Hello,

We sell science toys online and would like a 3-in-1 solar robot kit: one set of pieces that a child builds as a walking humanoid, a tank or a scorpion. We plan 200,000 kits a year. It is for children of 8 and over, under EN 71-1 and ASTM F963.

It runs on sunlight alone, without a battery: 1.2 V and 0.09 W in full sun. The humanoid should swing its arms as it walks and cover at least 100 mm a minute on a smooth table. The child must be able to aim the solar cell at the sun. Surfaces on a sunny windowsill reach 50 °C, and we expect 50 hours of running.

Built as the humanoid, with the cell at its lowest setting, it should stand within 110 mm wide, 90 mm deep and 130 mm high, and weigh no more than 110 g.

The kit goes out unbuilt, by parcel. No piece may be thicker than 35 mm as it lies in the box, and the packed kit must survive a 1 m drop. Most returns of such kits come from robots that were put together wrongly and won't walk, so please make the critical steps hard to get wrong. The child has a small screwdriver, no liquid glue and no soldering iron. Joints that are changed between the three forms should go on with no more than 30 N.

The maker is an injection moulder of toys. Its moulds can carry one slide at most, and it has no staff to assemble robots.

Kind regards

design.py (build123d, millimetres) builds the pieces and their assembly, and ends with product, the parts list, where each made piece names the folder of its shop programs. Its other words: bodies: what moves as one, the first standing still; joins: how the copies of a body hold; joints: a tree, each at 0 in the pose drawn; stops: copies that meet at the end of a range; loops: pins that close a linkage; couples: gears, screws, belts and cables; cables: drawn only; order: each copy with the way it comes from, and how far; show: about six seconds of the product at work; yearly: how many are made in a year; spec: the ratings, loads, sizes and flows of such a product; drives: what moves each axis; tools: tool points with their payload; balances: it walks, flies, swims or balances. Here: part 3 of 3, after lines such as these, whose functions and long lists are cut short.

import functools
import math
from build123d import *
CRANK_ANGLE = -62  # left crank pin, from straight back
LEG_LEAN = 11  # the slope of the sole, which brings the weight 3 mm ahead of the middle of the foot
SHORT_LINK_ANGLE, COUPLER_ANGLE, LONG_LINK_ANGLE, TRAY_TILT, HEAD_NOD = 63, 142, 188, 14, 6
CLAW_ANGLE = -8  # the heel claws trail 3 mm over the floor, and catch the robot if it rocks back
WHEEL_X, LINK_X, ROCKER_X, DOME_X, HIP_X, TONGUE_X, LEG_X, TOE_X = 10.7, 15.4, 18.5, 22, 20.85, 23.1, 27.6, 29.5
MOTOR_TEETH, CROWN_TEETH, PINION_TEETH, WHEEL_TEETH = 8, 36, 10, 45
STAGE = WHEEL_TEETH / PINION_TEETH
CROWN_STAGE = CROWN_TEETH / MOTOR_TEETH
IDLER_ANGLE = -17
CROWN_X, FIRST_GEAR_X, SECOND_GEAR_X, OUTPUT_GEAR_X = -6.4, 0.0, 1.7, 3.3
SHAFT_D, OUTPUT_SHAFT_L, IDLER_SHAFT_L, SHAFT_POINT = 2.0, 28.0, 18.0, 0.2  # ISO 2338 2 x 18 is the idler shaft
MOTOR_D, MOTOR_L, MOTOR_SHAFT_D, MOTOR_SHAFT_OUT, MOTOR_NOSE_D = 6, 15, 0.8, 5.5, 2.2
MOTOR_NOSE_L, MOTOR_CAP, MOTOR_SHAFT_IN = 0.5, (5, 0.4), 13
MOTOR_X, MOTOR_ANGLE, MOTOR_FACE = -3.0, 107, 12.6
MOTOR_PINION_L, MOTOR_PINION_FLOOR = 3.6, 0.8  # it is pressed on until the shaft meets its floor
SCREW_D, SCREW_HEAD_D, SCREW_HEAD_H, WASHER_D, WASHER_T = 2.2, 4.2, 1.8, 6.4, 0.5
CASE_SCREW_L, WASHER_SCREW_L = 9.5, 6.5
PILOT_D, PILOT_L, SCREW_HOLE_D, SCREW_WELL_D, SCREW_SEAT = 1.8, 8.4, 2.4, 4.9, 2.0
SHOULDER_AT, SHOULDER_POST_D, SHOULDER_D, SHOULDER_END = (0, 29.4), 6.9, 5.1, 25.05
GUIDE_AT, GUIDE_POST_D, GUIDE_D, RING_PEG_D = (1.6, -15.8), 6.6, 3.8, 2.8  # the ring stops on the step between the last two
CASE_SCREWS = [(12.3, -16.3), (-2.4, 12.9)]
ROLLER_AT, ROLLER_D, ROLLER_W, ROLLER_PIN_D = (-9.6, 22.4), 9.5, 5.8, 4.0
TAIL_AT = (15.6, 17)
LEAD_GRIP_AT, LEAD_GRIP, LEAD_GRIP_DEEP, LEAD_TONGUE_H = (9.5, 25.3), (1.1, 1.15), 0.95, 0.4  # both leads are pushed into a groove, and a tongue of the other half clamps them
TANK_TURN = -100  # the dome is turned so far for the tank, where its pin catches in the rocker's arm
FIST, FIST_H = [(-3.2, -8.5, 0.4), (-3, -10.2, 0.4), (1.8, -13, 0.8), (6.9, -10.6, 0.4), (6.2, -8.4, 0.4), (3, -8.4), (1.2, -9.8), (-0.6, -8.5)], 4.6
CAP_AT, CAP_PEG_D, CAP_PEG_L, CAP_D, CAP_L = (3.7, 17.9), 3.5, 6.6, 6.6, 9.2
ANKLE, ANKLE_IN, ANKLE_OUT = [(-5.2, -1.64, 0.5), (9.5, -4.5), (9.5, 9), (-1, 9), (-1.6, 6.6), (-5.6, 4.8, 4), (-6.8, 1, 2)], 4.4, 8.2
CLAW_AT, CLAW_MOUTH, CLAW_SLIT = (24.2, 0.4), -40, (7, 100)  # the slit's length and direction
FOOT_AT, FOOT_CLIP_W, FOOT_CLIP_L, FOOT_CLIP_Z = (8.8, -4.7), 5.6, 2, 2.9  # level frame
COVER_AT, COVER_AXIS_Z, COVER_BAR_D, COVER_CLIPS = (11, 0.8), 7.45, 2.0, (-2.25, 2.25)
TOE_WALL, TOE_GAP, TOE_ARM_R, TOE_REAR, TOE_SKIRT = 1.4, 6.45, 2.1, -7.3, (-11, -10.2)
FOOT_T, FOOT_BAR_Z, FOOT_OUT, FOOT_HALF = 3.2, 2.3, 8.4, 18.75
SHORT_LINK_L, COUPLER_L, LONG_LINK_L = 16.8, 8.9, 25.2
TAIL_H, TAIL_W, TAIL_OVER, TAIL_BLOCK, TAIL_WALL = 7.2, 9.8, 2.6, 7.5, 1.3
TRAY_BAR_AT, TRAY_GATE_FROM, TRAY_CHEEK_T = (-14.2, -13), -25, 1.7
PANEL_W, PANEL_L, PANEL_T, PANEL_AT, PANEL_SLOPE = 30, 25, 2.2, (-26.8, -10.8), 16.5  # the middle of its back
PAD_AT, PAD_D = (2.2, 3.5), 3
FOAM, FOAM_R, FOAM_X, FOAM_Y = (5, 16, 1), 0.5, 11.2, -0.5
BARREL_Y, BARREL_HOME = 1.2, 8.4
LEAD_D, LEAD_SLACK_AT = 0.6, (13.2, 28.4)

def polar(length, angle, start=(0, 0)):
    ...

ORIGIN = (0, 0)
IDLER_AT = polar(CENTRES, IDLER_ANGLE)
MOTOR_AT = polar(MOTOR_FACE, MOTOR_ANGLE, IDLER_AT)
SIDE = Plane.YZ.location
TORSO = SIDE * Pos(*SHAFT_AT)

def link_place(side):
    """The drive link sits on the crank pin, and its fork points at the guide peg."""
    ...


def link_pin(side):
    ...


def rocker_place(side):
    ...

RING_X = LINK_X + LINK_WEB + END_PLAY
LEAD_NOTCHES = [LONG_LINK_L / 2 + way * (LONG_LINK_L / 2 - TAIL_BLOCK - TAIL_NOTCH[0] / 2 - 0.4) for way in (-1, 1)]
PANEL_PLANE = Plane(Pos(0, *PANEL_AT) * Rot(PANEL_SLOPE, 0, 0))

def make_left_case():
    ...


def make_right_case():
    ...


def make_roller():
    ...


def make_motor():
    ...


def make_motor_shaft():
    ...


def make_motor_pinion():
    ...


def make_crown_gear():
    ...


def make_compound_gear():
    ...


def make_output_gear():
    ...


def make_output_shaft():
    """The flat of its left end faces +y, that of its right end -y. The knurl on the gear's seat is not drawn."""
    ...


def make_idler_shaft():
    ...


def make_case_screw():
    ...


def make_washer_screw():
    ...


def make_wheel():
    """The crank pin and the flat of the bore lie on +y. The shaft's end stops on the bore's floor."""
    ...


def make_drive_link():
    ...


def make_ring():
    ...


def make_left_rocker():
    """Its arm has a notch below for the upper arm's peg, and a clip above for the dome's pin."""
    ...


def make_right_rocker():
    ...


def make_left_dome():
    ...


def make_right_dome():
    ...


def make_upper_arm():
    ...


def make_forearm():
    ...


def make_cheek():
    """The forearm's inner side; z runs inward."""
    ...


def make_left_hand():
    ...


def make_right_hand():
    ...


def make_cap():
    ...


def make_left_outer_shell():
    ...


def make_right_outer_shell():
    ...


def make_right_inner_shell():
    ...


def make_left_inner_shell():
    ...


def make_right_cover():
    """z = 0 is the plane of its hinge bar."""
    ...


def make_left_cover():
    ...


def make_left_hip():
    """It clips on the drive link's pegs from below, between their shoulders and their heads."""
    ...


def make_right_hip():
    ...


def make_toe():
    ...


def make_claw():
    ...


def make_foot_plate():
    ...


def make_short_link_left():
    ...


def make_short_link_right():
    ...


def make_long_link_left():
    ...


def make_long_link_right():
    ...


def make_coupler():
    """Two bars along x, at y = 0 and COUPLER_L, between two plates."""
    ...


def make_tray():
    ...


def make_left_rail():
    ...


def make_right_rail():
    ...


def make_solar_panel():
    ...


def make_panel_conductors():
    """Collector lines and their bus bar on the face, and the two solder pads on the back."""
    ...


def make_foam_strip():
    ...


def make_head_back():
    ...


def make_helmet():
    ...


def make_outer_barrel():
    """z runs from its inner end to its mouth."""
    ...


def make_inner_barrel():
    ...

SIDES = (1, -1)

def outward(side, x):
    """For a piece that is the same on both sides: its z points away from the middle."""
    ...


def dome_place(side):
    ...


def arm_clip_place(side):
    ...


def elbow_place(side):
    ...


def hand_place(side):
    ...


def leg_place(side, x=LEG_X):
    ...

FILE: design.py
def level_place(side, x, at=ORIGIN):
    """On the leg, with axes as the world's when the sole is flat."""
    return leg_place(side, x) * Rot(0, 0, -LEG_LEAN) * Pos(*at) * SIDE.inverse()


def claw_place(side):
    return leg_place(side) * Pos(*CLAW_AT) * Rot(0, 0, CLAW_ANGLE - LEG_LEAN) * SIDE.inverse()


def wheel_place(side):
    return TORSO * Rot(0, 0, CRANK_ANGLE - side * 90) * outward(side, WHEEL_X)


def gear_place(at, x, angle=0):
    return TORSO * Pos(*at, x) * Rot(0, 0, IDLER_ANGLE + angle)


MOTOR = TORSO * Plane((*MOTOR_AT, MOTOR_X), x_dir=(0, 0, 1), z_dir=(*polar(1, MOTOR_ANGLE), 0)).location
SHORT_LINK = TORSO * Pos(*TAIL_AT) * Rot(0, 0, SHORT_LINK_ANGLE)
COUPLER = SHORT_LINK * Pos(SHORT_LINK_L, 0) * Rot(0, 0, COUPLER_ANGLE - SHORT_LINK_ANGLE)
LONG_LINK = COUPLER * Pos(COUPLER_L, 0) * Rot(0, 0, LONG_LINK_ANGLE - COUPLER_ANGLE)
TRAY_PIVOT = LONG_LINK * Pos(LONG_LINK_L, 0) * Rot(0, 0, TRAY_TILT - LONG_LINK_ANGLE)
TRAY = TRAY_PIVOT * Pos(-TRAY_BAR_AT[0], -TRAY_BAR_AT[1]) * SIDE.inverse()
PANEL = TRAY * PANEL_PLANE.location
HEAD = Pos(TRAY.position) * Rot(HEAD_NOD, 0, 0) * Plane.XZ.location
BARRELS = HEAD * Pos(0, BARREL_Y, BARREL_HOME) * Rot(0, 180, 0)

if __name__ == "__main__":
    wheel, link, ring, compound, foam = make_wheel(), make_drive_link(), make_ring(), make_compound_gear(), make_foam_strip()
    upper_arm, forearm, cheek, cap = make_upper_arm(), make_forearm(), make_cheek(), make_cap()
    toe, claw, foot, case_screw, washer_screw = make_toe(), make_claw(), make_foot_plate(), make_case_screw(), make_washer_screw()
    assembly = Compound(children=[
        TORSO * make_left_case(),  # Left case-1
        TORSO * make_right_case(),  # Right case-1
        *[TORSO * Pos(*at, SCREW_SEAT) * case_screw for at in CASE_SCREWS],  # Case screw
        TORSO * Pos(*ROLLER_AT) * make_roller(),  # Roller-1
        MOTOR * make_motor(),  # Motor-1
        MOTOR * make_motor_shaft(),  # Motor shaft-1
        MOTOR * Pos(0, 0, -MOTOR_SHAFT_OUT - MOTOR_PINION_FLOOR) * Rot(0, 0, 180 / MOTOR_TEETH) * make_motor_pinion(),  # Motor pinion-1
        gear_place(IDLER_AT, -IDLER_SHAFT_L / 2) * make_idler_shaft(),  # Idler shaft-1
        gear_place(IDLER_AT, CROWN_X) * make_crown_gear(),  # Crown gear-1
        gear_place(ORIGIN, FIRST_GEAR_X, 180) * compound,  # Compound gear-1
        gear_place(IDLER_AT, SECOND_GEAR_X) * compound,  # Compound gear-2
        gear_place(ORIGIN, OUTPUT_GEAR_X, 180) * make_output_gear(),  # Output gear-1
        TORSO * Rot(0, 0, CRANK_ANGLE - 90) * make_output_shaft(),  # Output shaft-1
        *[wheel_place(side) * wheel for side in SIDES],  # Wheel
        *[link_place(side) * outward(side, LINK_X) * link for side in SIDES],  # Drive link
        *[TORSO * Pos(*GUIDE_AT) * outward(side, RING_X) * ring for side in SIDES],  # Ring
        rocker_place(1) * Pos(0, 0, ROCKER_X) * make_left_rocker(),  # Left rocker-1
        rocker_place(-1) * Pos(0, 0, -ROCKER_X) * make_right_rocker(),  # Right rocker-1
        dome_place(1) * Pos(0, 0, DOME_X) * make_left_dome(),  # Left dome-1
        dome_place(-1) * Pos(0, 0, -DOME_X) * make_right_dome(),  # Right dome-1
        *[TORSO * Pos(*SHOULDER_AT) * outward(side, SHOULDER_END) * washer_screw for side in SIDES],  # Washer screw
        *[arm_clip_place(side) * Rot(0, -90 * side, 0) * upper_arm for side in SIDES],  # Upper arm
        *[elbow_place(side) * outward(side, 0) * forearm for side in SIDES],  # Forearm
        *[elbow_place(side) * outward(-side, 0) * cheek for side in SIDES],  # Cheek
        hand_place(1) * make_left_hand(),  # Left hand-1
        hand_place(-1) * make_right_hand(),  # Right hand-1
        *[hand_place(side) * Pos(side * CAP_AT[0], CAP_AT[1]) * Rot(-90, 0, 0) * cap for side in SIDES],  # Cap
        link_place(1) * Pos(0, 0, HIP_X) * make_left_hip(),  # Left hip-1
        link_place(-1) * Pos(0, 0, -HIP_X) * make_right_hip(),  # Right hip-1
        leg_place(1) * make_left_outer_shell(),  # Left outer shell-1
        leg_place(-1) * make_right_outer_shell(),  # Right outer shell-1
        leg_place(1) * make_left_inner_shell(),  # Left inner shell-1
        leg_place(-1) * make_right_inner_shell(),  # Right inner shell-1
        leg_place(1, LEG_X - COVER_AXIS_Z) * make_left_cover(),  # Left cover-1
        leg_place(-1, LEG_X - COVER_AXIS_Z) * make_right_cover(),  # Right cover-1
        *[level_place(side, TOE_X) * toe for side in SIDES],  # Toe
        *[claw_place(side) * claw for side in SIDES],  # Heel claw
        *[level_place(side, TOE_X, (FOOT_AT[0], FOOT_AT[1] - FOOT_BAR_Z)) * Rot(0, 0, 90 - 90 * side) * foot for side in SIDES],  # Foot plate
        SHORT_LINK * make_short_link_left(),  # Short link left-1
        SHORT_LINK * make_short_link_right(),  # Short link right-1
        COUPLER * SIDE.inverse() * make_coupler(),  # Coupler-1
        LONG_LINK * make_long_link_left(),  # Long link left-1
        LONG_LINK * make_long_link_right(),  # Long link right-1
        TRAY * make_tray(),  # Tray-1
        TRAY * make_left_rail(),  # Left rail-1
        TRAY * make_right_rail(),  # Right rail-1
        *[PANEL * Pos(side * FOAM_X, FOAM_Y, -FOAM[2]) * foam for side in SIDES],  # Foam strip
        PANEL * make_solar_panel(),  # Solar panel-1
        PANEL * make_panel_conductors(),  # Panel conductors-1
        HEAD * make_helmet(),  # Helmet-1
        HEAD * make_head_back(),  # Head back-1
        BARRELS * make_outer_barrel(),  # Outer barrel-1
        BARRELS * make_inner_barrel(),  # Inner barrel-1
    ])


# ---- The product
BLUE, WHITE = "#1f45c0 plastic", "#f2f0ee plastic"
BLUE_FRAME = ["Left case", "Right case", "Tray", "Inner barrel", "Outer barrel", "Left rocker", "Right rocker", "Upper arm", "Wheel", "Left cover", "Right cover",
              "Left inner shell", "Right inner shell", "Left outer shell", "Right outer shell", "Helmet", "Coupler", "Cap"]
WHITE_FRAME = ["Left rail", "Right rail", "Ring", "Roller", "Cheek", "Left hip", "Right hip", "Toe", "Forearm", "Left dome", "Right dome", "Heel claw", "Head back",
               "Short link left", "Short link right", "Long link left", "Long link right", "Drive link", "Foot plate", "Left hand", "Right hand"]
GEARS = ["Motor pinion", "Crown gear", "Compound gear", "Output gear"]
MOTOR_NAME = "coreless DC motor 6 x 15, shaft 0.8, 1.2 V, 30 mA, 10000 rpm"
PANEL_NAME = "solar panel 30 x 25, epoxy, 1.2 V, 75 mA"
RUNNING_TORQUE, STALL_TORQUE = 0.0049, 0.0148  # N m at the crank
X, Y, Z, FROM_RIGHT = (1, 0, 0), (0, 1, 0), (0, 0, 1), (-1, 0, 0)

TRAVEL = {
    "left dome": ((TANK_TURN, "Left dome-1", "Left rocker-1"), (87.5, "Left dome-1", "Left rocker-1")),
    "left arm spread": ((0, "Upper arm-1", "Left rocker-1"), (117.5, "Upper arm-1", "Left dome-1")),
    "left elbow": ((-37, "Forearm-1", "Upper arm-1"), (195, "Forearm-1", "Upper arm-1")),
    "left wrist": ((-4.5, "Cap-1", "Forearm-1"), (22.5, "Left hand-1", "Forearm-1")),
    "left foot": ((0, "Foot plate-1", "Left outer shell-1"), (45,)),
    "left hip": ((0, "Left hip-1", "Drive link-1"), (45,)),
    "left cover": ((0, "Left cover-1", "Left inner shell-1"), (187, "Left cover-1", "Left inner shell-1")),
    "left toe": ((-11.5, "Toe-1", "Left inner shell-1"), (135, "Toe-1", "Left inner shell-1")),
    "left claw": ((-101, "Heel claw-1", "Left inner shell-1"), (87.5, "Heel claw-1", "Left outer shell-1")),
    "right dome": ((TANK_TURN, "Right dome-1", "Right rocker-1"), (81.5, "Right dome-1", "Right hip-1")),
    "right arm spread": ((0, "Upper arm-2", "Right rocker-1"), (117.5, "Upper arm-2", "Right dome-1")),
    "right elbow": ((-37, "Forearm-2", "Upper arm-2"), (195, "Forearm-2", "Upper arm-2")),
    "right wrist": ((-4.5, "Cap-2", "Forearm-2"), (22.5, "Right hand-1", "Forearm-2")),
    "right foot": ((0, "Foot plate-2", "Right outer shell-1"), (45,)),
    "right hip": ((0, "Right hip-1", "Drive link-2"), (45,)),
    "right cover": ((0, "Right cover-1", "Right inner shell-1"), (187, "Right cover-1", "Right inner shell-1")),
    "right toe": ((-11.5, "Toe-2", "Right inner shell-1"), (135, "Toe-2", "Right inner shell-1")),
    "right claw": ((-101, "Heel claw-2", "Right inner shell-1"), (87.5, "Heel claw-2", "Right outer shell-1")),
    "tail root": ((-78, "Short link right-1", "Right case-1"), (29.5, "Short link left-1", "Left case-1")),
    "tail lower": ((-159.5, "Head back-1", "Left case-1"), (28, "Coupler-1", "Left case-1")),
    "tail upper": ((-118, "Inner barrel-1", "Short link left-1"), (0, "Long link left-1", "Left case-1")),
    "tray tilt": ((-11, "Head back-1", "Long link left-1"), (104, "Tray-1", "Left dome-1")),
    "head": ((-134.5, "Inner barrel-1", "Long link left-1"), (219, "Inner barrel-1", "Long link left-1")),
    "outer barrel": ((0, "Outer barrel-1", "Helmet-1"), (13.3, "Outer barrel-1", "Head back-1")),
    "inner barrel": ((0, "Inner barrel-1", "Helmet-1"), (15.6, "Inner barrel-1", "Outer barrel-1")),
}


def made(names, material, finish):
    return {name: {"folder": name.lower().replace(" ", "_"), "material": material, "finish": finish} for name in names}


def spot(place, x=0, y=0, z=0):
    return [round(v, 4) for v in (place * Pos(x, y, z)).position]


def way(place, x, y, z):
    return [round(b - a, 4) for a, b in zip(spot(place), spot(place, *Vector(x, y, z).normalized()))]


def hinge(name, on, moves, at, axis=X, **more):
    return {"name": name, "type": "hinge", "on": on, "moves": moves, "at": at, "axis": axis, **more}


def hand_set(name, on, moves, at, axis, holds_by, kind="hinge", **more):
    return {**hinge(name, on, moves, at, axis, **more), "type": kind, "range": [end[0] for end in TRAVEL[name]], "holds_by": holds_by}


def put(copies, coming_from=None, travel=0):
    return {"put": copies if isinstance(copies, list) else [copies], **({"from": coming_from, "travel": travel} if coming_from else {})}


def limbs(side):
    """Bodies, joints, loops, joins and steps of one side's linkage, arm and leg."""
    hand, n = ("left", 1) if side > 0 else ("right", 2)
    own = lambda piece: f"{hand.capitalize()} {piece}-1"
    link, upper_arm, forearm, cheek, cap, toe, claw, foot = (f"{piece}-{n}" for piece in ("Drive link", "Upper arm", "Forearm", "Cheek", "Cap", "Toe", "Heel claw", "Foot plate"))
    out, inward, leg = (side, 0, 0), (-side, 0, 0), leg_place(side)
    hip_off = way(link_place(side), 0, -1, 0)
    down, foot_off = way(level_place(side, TOE_X), 0, 0, -1), {f"{hand} foot": TRAVEL[f"{hand} foot"][1][0]}
    over_barb = [[side * round(TOE_GAP - (ANKLE_IN + ANKLE_OUT) / 2, 2), 0, 0], [14 * v for v in down]]  # the barb pushes the toe aside by its play, and its arms spring the rest
    return {
        "bodies": {
            f"{hand} link": [link], f"{hand} shoulder": [own("rocker")], f"{hand} dome": [own("dome")], f"{hand} upper arm": [upper_arm], f"{hand} forearm": [forearm, cheek], f"{hand} hand": [own("hand"), cap],
            f"{hand} leg": [own("hip"), own("inner shell"), own("outer shell")], f"{hand} foot": [foot], f"{hand} cover": [own("cover")], f"{hand} toe": [toe], f"{hand} claw": [claw]},
        "joints": [
            hinge(f"{hand} crank pin", "crank", f"{hand} link", spot(link_place(side), z=side * (LINK_X + 1))),
            hinge(f"{hand} shoulder", "case", f"{hand} shoulder", spot(rocker_place(side), z=side * DOME_X)),
            # Spreading the arm draws its peg out of the rocker, and frees the dome to be turned for the tank
            hand_set(f"{hand} dome", f"{hand} shoulder", f"{hand} dome", spot(dome_place(side), z=side * DOME_X), X, [upper_arm, own("rocker")], after={f"{hand} arm spread": 60, **TAIL_UP}),
            hand_set(f"{hand} arm spread", f"{hand} dome", f"{hand} upper arm", spot(arm_clip_place(side)), way(arm_clip_place(side), -side, 0, 0), [upper_arm, own("dome")]),
            hand_set(f"{hand} elbow", f"{hand} upper arm", f"{hand} forearm", spot(elbow_place(side)), X, [cheek, upper_arm], after={f"{hand} arm spread": 30}),
            hand_set(f"{hand} wrist", f"{hand} forearm", f"{hand} hand", spot(hand_place(side)), way(hand_place(side), 0, 0, -side), [own("hand"), forearm]),
            # Foot plate and leg don't slide in use: they are pulled off their clips when the kit changes its form, which frees cover, toe and claw
            hand_set(f"{hand} foot", f"{hand} leg", f"{hand} foot", spot(level_place(side, TOE_X, FOOT_AT)), down, [foot, own("outer shell")], "slide", comes_out=True, lifted=True),
            hand_set(f"{hand} hip", f"{hand} link", f"{hand} leg", spot(link_place(side), z=side * HIP_X), hip_off, [own("hip"), link], "slide", comes_out=True, lifted=True),
            hand_set(f"{hand} cover", f"{hand} leg", f"{hand} cover", spot(leg, *COVER_AT, -side * COVER_AXIS_Z), way(leg, -side, 0, 0), [own("cover"), own("inner shell")], after={f"{hand} hip": TRAVEL[f"{hand} hip"][1][0], **foot_off}, lifted=True),
            hand_set(f"{hand} toe", f"{hand} leg", f"{hand} toe", spot(level_place(side, TOE_X)), X, [toe, own("outer shell")], after=foot_off, lifted=True),
            hand_set(f"{hand} claw", f"{hand} leg", f"{hand} claw", spot(claw_place(side)), X, [claw, own("outer shell")], after=foot_off, lifted=True)],
        "loops": [
            {"between": [f"{hand} link", "case"], "type": "slot", "at": spot(TORSO, *GUIDE_AT, side * (LINK_X + 0.5)), "axis": X, "along": way(link_place(side), *Y)},
            {"between": [f"{hand} shoulder", f"{hand} link"], "type": "slot", "at": spot(TORSO, *link_pin(side), side * (ROCKER_X + 1.5)), "axis": X, "along": way(rocker_place(side), *Y)}],
        "joins": [
            [f"Wheel-{n}", "Output shaft-1", "press"], ["Idler shaft-1", own("case"), "press"], [f"Ring-{n}", own("case"), "press"], [cheek, forearm, "press"], [cap, own("hand"), "press"],
            [own("hip"), own("inner shell"), "press"], [own("outer shell"), own("inner shell"), "press"], [own("rail"), "Tray-1", "press"],
            [f"Foam strip-{n}", "Tray-1", "glue"], ["Solar panel-1", f"Foam strip-{n}", "glue"]],  # the strips are self-adhesive on both faces
        "order": [
            put(f"Wheel-{n}", out, 8), put(link, out, 10), put(f"Ring-{n}", out, 6), put(own("rocker"), out, 10),
            {"group": f"{hand} arm", "steps": [
                put(upper_arm), put(forearm, out, 12), put(cheek, inward, 8), put(own("hand"), way(hand_place(side), side, 0, 0), 12), put(cap, way(hand_place(side), *Y), 10),
                put(own("dome"), way(dome_place(side), *Y), 26)]},
            put(f"@{hand} arm", out, 20), put(f"Washer screw-{n}", out, 18),
            {"group": f"{hand} leg", "steps": [
                put(own("inner shell")), put(own("hip"), out, 10), put(own("outer shell"), out, 8), put(own("cover"), inward, 6),
                put(claw, way(leg, *polar(1, CLAW_MOUTH), 0), 12), {"put": [toe], "path": over_barb}, put(foot, down, 10)]},
            put(f"@{hand} leg", hip_off, 45)],
    }


# Supply: one rail, the solar panel's 1.2 V at 75 mA in full sun. Its only load is the motor (30 mA running, the panel's 75 mA stalled).
# The red lead runs from the plus pad, the blue one from the minus pad, through both tail links to the motor's end cap,
# poled so that the crank turns the negative way, which walks it forward. The case grips them where they enter it.
# The kit has no driver, switch, sensor or brake: shade stops it.
def lead(side, finish):
    x, wall = side * 0.45, (TAIL_H - TAIL_WALL) / 2
    long_rear, long_front = LEAD_NOTCHES
    grip_x, grip_y, grip_z = LEAD_GRIP_AT[0], LEAD_GRIP_AT[1] + side * LEAD_GRIP[1] / 4, (LEAD_GRIP_DEEP + LEAD_TONGUE_H) / 2
    through = [
        ("tray", PANEL, (side * PAD_AT[0], PAD_AT[1], -LEAD_D / 2), (0, -1, 0)),
        ("tray", PANEL, (side * PAD_AT[0], -2.6, -3.4), (0, 0, -1)),  # slack for the tray's tilt
        ("tray", PANEL, (side * PAD_AT[0], 0.2, -6.2), Y),
        ("tray", PANEL, (x, PANEL_L / 2 - 2.5, -0.9), (0, 1, 0.15)),
        ("long link", LONG_LINK, (long_front, -wall, x), (-1, 1, 0)),
        ("long link", LONG_LINK, (LONG_LINK_L / 2, 0.8, x), (-1, 0, 0)),
        ("long link", LONG_LINK, (long_rear, -wall, x), (-1, -1.2, 0)),
        ("coupler", COUPLER, (COUPLER_L / 2, -11, x), (-1, 0, 0)),  # slack for the two tail joints at the coupler: the leads slide in the links
        ("short link", SHORT_LINK, (SHORT_LINK_L / 2, -wall, x), Y),
        ("short link", SHORT_LINK, (SHORT_LINK_L / 2, wall, x), Y),
        ("case", TORSO, (LEAD_SLACK_AT[0], LEAD_SLACK_AT[1], grip_z + x), (-1, 0, 0)),  # slack for the tail's root
        ("case", TORSO, (grip_x + 0.8, grip_y, grip_z), (-1, 0, 0)),
        ("case", TORSO, (grip_x - 0.8, grip_y, grip_z), (-1, 0, 0)),
        ("case", MOTOR, (0.2 + side * 0.4, 1.6, MOTOR_L + 2.4), (-0.6, -1, 0)),
        ("case", MOTOR, (side * 0.6 - 0.3, -0.9, MOTOR_L - MOTOR_CAP[1]), (0, 0, -1)),
    ]
    return {"d": LEAD_D, "finish": finish, "through": [[body, spot(place, *at), way(place, *heading)] for body, place, at, heading in through]}


TAIL_UP = {"tail upper": -60}
LEFT, RIGHT = limbs(1), limbs(-1)

product = {
    "name": "3-in-1 solar robot kit, built as the humanoid",
    "yearly": 200000,
    "pieces": {
        **made(BLUE_FRAME, "ABS", BLUE), **made(WHITE_FRAME, "ABS", WHITE), **made(GEARS, "acetal (POM)", "white plastic"),
        **made(["Output shaft"], "cold-heading steel C10C", "nickel"), **made(["Foam strip"], "foam", "white foam"),
        "Idler shaft": {"bought": "ISO2338 2x18"},
        "Case screw": {"bought": "TAPPING 2.2x9.5"},
        "Washer screw": {"bought": "tapping screw 2.2 x 6.5 with washer head", "material": "steel", "finish": "nickel", "grams": 0.4,
                         "threads": [{"male": True, "d": SCREW_D, "pitch": -0.8, "from": [0, 0, 0], "to": [0, 0, -WASHER_SCREW_L]}]},
        "Motor": {"bought": MOTOR_NAME, "material": "steel, nickel plated", "finish": "nickel", "grams": 1.6},
        "Motor shaft": {"bought": MOTOR_NAME, "material": "stainless steel", "finish": "steel", "grams": 0.1},
        "Solar panel": {"bought": PANEL_NAME, "material": "silicon under epoxy, on fibreglass", "finish": "#15173a plastic", "grams": 2.6},
        "Panel conductors": {"bought": PANEL_NAME, "material": "tinned copper", "finish": "tinned", "grams": 0.1},
    },
    "bodies": {
        "case": ["Left case-1", "Right case-1", "Motor-1", "Idler shaft-1", "Case screw-1", "Case screw-2", "Washer screw-1", "Washer screw-2", "Ring-1", "Ring-2"],
        "rotor": ["Motor shaft-1", "Motor pinion-1"], "crown gear": ["Crown gear-1"], "first gear": ["Compound gear-1"], "second gear": ["Compound gear-2"],
        "crank": ["Output shaft-1", "Output gear-1", "Wheel-1", "Wheel-2"], "roller": ["Roller-1"],
        **LEFT["bodies"], **RIGHT["bodies"],
        "short link": ["Short link left-1", "Short link right-1"], "coupler": ["Coupler-1"], "long link": ["Long link left-1", "Long link right-1"],
        "tray": ["Tray-1", "Left rail-1", "Right rail-1", "Foam strip-1", "Foam strip-2", "Solar panel-1", "Panel conductors-1"],
        "head": ["Helmet-1", "Head back-1"], "outer barrel": ["Outer barrel-1"], "inner barrel": ["Inner barrel-1"],
    },
    "joins": [
        ["Motor-1", "Left case-1", "press"],  # two open saddles pinch the can, and the right half's ribs close them
        ["Left case-1", "Right case-1", "press"], ["Motor pinion-1", "Motor shaft-1", "press"], ["Output gear-1", "Output shaft-1", "press"],
        ["Short link left-1", "Short link right-1", "press"], ["Long link left-1", "Long link right-1", "press"], ["Helmet-1", "Head back-1", "press"],
        *LEFT["joins"], *RIGHT["joins"],
    ],
    "joints": [
        hinge("crank", "case", "crank", spot(TORSO)),
        hinge("second gear", "case", "second gear", spot(TORSO, *IDLER_AT, SECOND_GEAR_X)),
        hinge("first gear", "case", "first gear", spot(TORSO, z=FIRST_GEAR_X)),
        hinge("crown gear", "case", "crown gear", spot(TORSO, *IDLER_AT, CROWN_X)),
        hinge("motor", "case", "rotor", spot(MOTOR), way(MOTOR, *Z)),
        hinge("roller", "case", "roller", spot(TORSO, *ROLLER_AT)),
        *LEFT["joints"], *RIGHT["joints"],
        hand_set("tail root", "case", "short link", spot(SHORT_LINK), X, ["Short link left-1", "Left case-1"], after=TAIL_UP),
        hand_set("tail lower", "short link", "coupler", spot(COUPLER), X, ["Short link left-1", "Coupler-1"], after=TAIL_UP),
        hand_set("tail upper", "coupler", "long link", spot(LONG_LINK), X, ["Long link left-1", "Coupler-1"]),
        hand_set("tray tilt", "long link", "tray", spot(TRAY_PIVOT), X, ["Long link left-1", "Tray-1"], after=TAIL_UP),
        hand_set("head", "tray", "head", spot(HEAD), X, ["Head back-1", "Left rail-1"], after={**TAIL_UP, "tray tilt": 95}),
        hand_set("outer barrel", "head", "outer barrel", spot(BARRELS), way(BARRELS, *Z), ["Outer barrel-1", "Head back-1"], "slide"),
        hand_set("inner barrel", "outer barrel", "inner barrel", spot(BARRELS), way(BARRELS, *Z), ["Inner barrel-1", "Outer barrel-1"], "slide"),
    ],
    "stops": [{"joint": joint, "at": end[0], "between": list(end[1:])} for joint, ends in TRAVEL.items() for end in ends if end[1:]],
    "loops": LEFT["loops"] + RIGHT["loops"],
    "couples": [
        {"follows": "second gear", "drive": "crank", "ratio": -STAGE, "between": ["Compound gear-2", "Output gear-1"]},
        {"follows": "first gear", "drive": "second gear", "ratio": -STAGE, "between": ["Compound gear-1", "Compound gear-2"]},
        {"follows": "crown gear", "drive": "first gear", "ratio": -STAGE, "between": ["Crown gear-1", "Compound gear-1"]},
        {"follows": "motor", "drive": "crown gear", "ratio": CROWN_STAGE, "between": ["Motor pinion-1", "Crown gear-1"]},
    ],
    # The motor's 0.02 mN m at 30 mA and 0.06 mN m at 75 mA, times 410, at 60% over four stages
    "drives": [{"joint": "crank", "by": ["Motor-1", "Motor shaft-1"], "rated": RUNNING_TORQUE, "peak": STALL_TORQUE, "speed": 146, "brake": False}],
    "tools": [{"on": f"{hand} hand-1", "at": spot(hand_place(side), side * FIST[2][0], FIST[2][1]), "payload_kg": 0} for hand, side in (("Left", 1), ("Right", -1))],  # the fists carry nothing
    "balances": True,
    "cables": [lead(1, "red plastic"), lead(-1, "blue plastic")],
    # Motor and panel come joined by their leads. The work follows the leads: the panel goes in the tray, each link is closed round them, and the motor goes in the case
    "order": [
        {"group": "chest", "steps": [
            put("Tray-1"), put(["Foam strip-1", "Foam strip-2"], way(TRAY, *Z), 12), put(["Solar panel-1", "Panel conductors-1"], way(TRAY, *Z), 12),
            {"group": "head", "steps": [put("Outer barrel-1"), put("Inner barrel-1", way(HEAD, *Z), 28), put("Head back-1", way(BARRELS, *Z), 28), put("Helmet-1", way(HEAD, *Z), 12)]},
            put("@head", way(TRAY, *Z), 14), put(["Left rail-1", "Right rail-1"], way(TRAY, *Z), 18)]},
        {"group": "long link", "steps": [put("Long link right-1"), put("Long link left-1", X, 6)]},
        {"group": "short link", "steps": [put("Short link right-1"), put("Short link left-1", X, 6)]},
        {"group": "output", "steps": [put("Output shaft-1"), put("Output gear-1", FROM_RIGHT, 24)]},
        {"group": "motor", "steps": [put(["Motor-1", "Motor shaft-1"]), put("Motor pinion-1", way(MOTOR, 0, 0, -1), 6)]},
        put("Left case-1"), put("@output", FROM_RIGHT, 22), put("Idler shaft-1", FROM_RIGHT, 16), put("Compound gear-2", FROM_RIGHT, 20), put("Compound gear-1", FROM_RIGHT, 20),
        put("@motor", FROM_RIGHT, 16), put("Crown gear-1", FROM_RIGHT, 18), put("Roller-1", FROM_RIGHT, 10), put("Right case-1", FROM_RIGHT, 20), put(["Case screw-1", "Case screw-2"], X, 22),
        put("@short link", way(SHORT_LINK, *X), 26), put("Coupler-1", way(SHORT_LINK, *X), 14), put("@long link", way(LONG_LINK, *X), 40),
        put("@chest", way(LONG_LINK, *X), 45),
        *LEFT["order"], *RIGHT["order"],
    ],
    "show": [
        {"move": {"crank": -540}, "seconds": 3.7, "steady": True},
        {"move": {"left arm spread": 60, "right arm spread": 60, "left wrist": 15, "right wrist": 15, "tail upper": -60, "tray tilt": 50}, "seconds": 0.8},
        {"move": {"tail root": -8, "tail lower": -12, "tray tilt": 95, "left elbow": 60, "right elbow": 60}, "seconds": 0.6},
        {"move": {"head": 165, "left dome": TANK_TURN, "right dome": TANK_TURN}, "seconds": 0.8},
        {"move": {"outer barrel": 12, "inner barrel": 14}, "seconds": 0.6},
    ],
    "spec": {"grams": 92.4, "volts": 1.2, "watts": 0.09, "loads": [{"joint": "crank", "newton_metres": STALL_TORQUE}]},
}
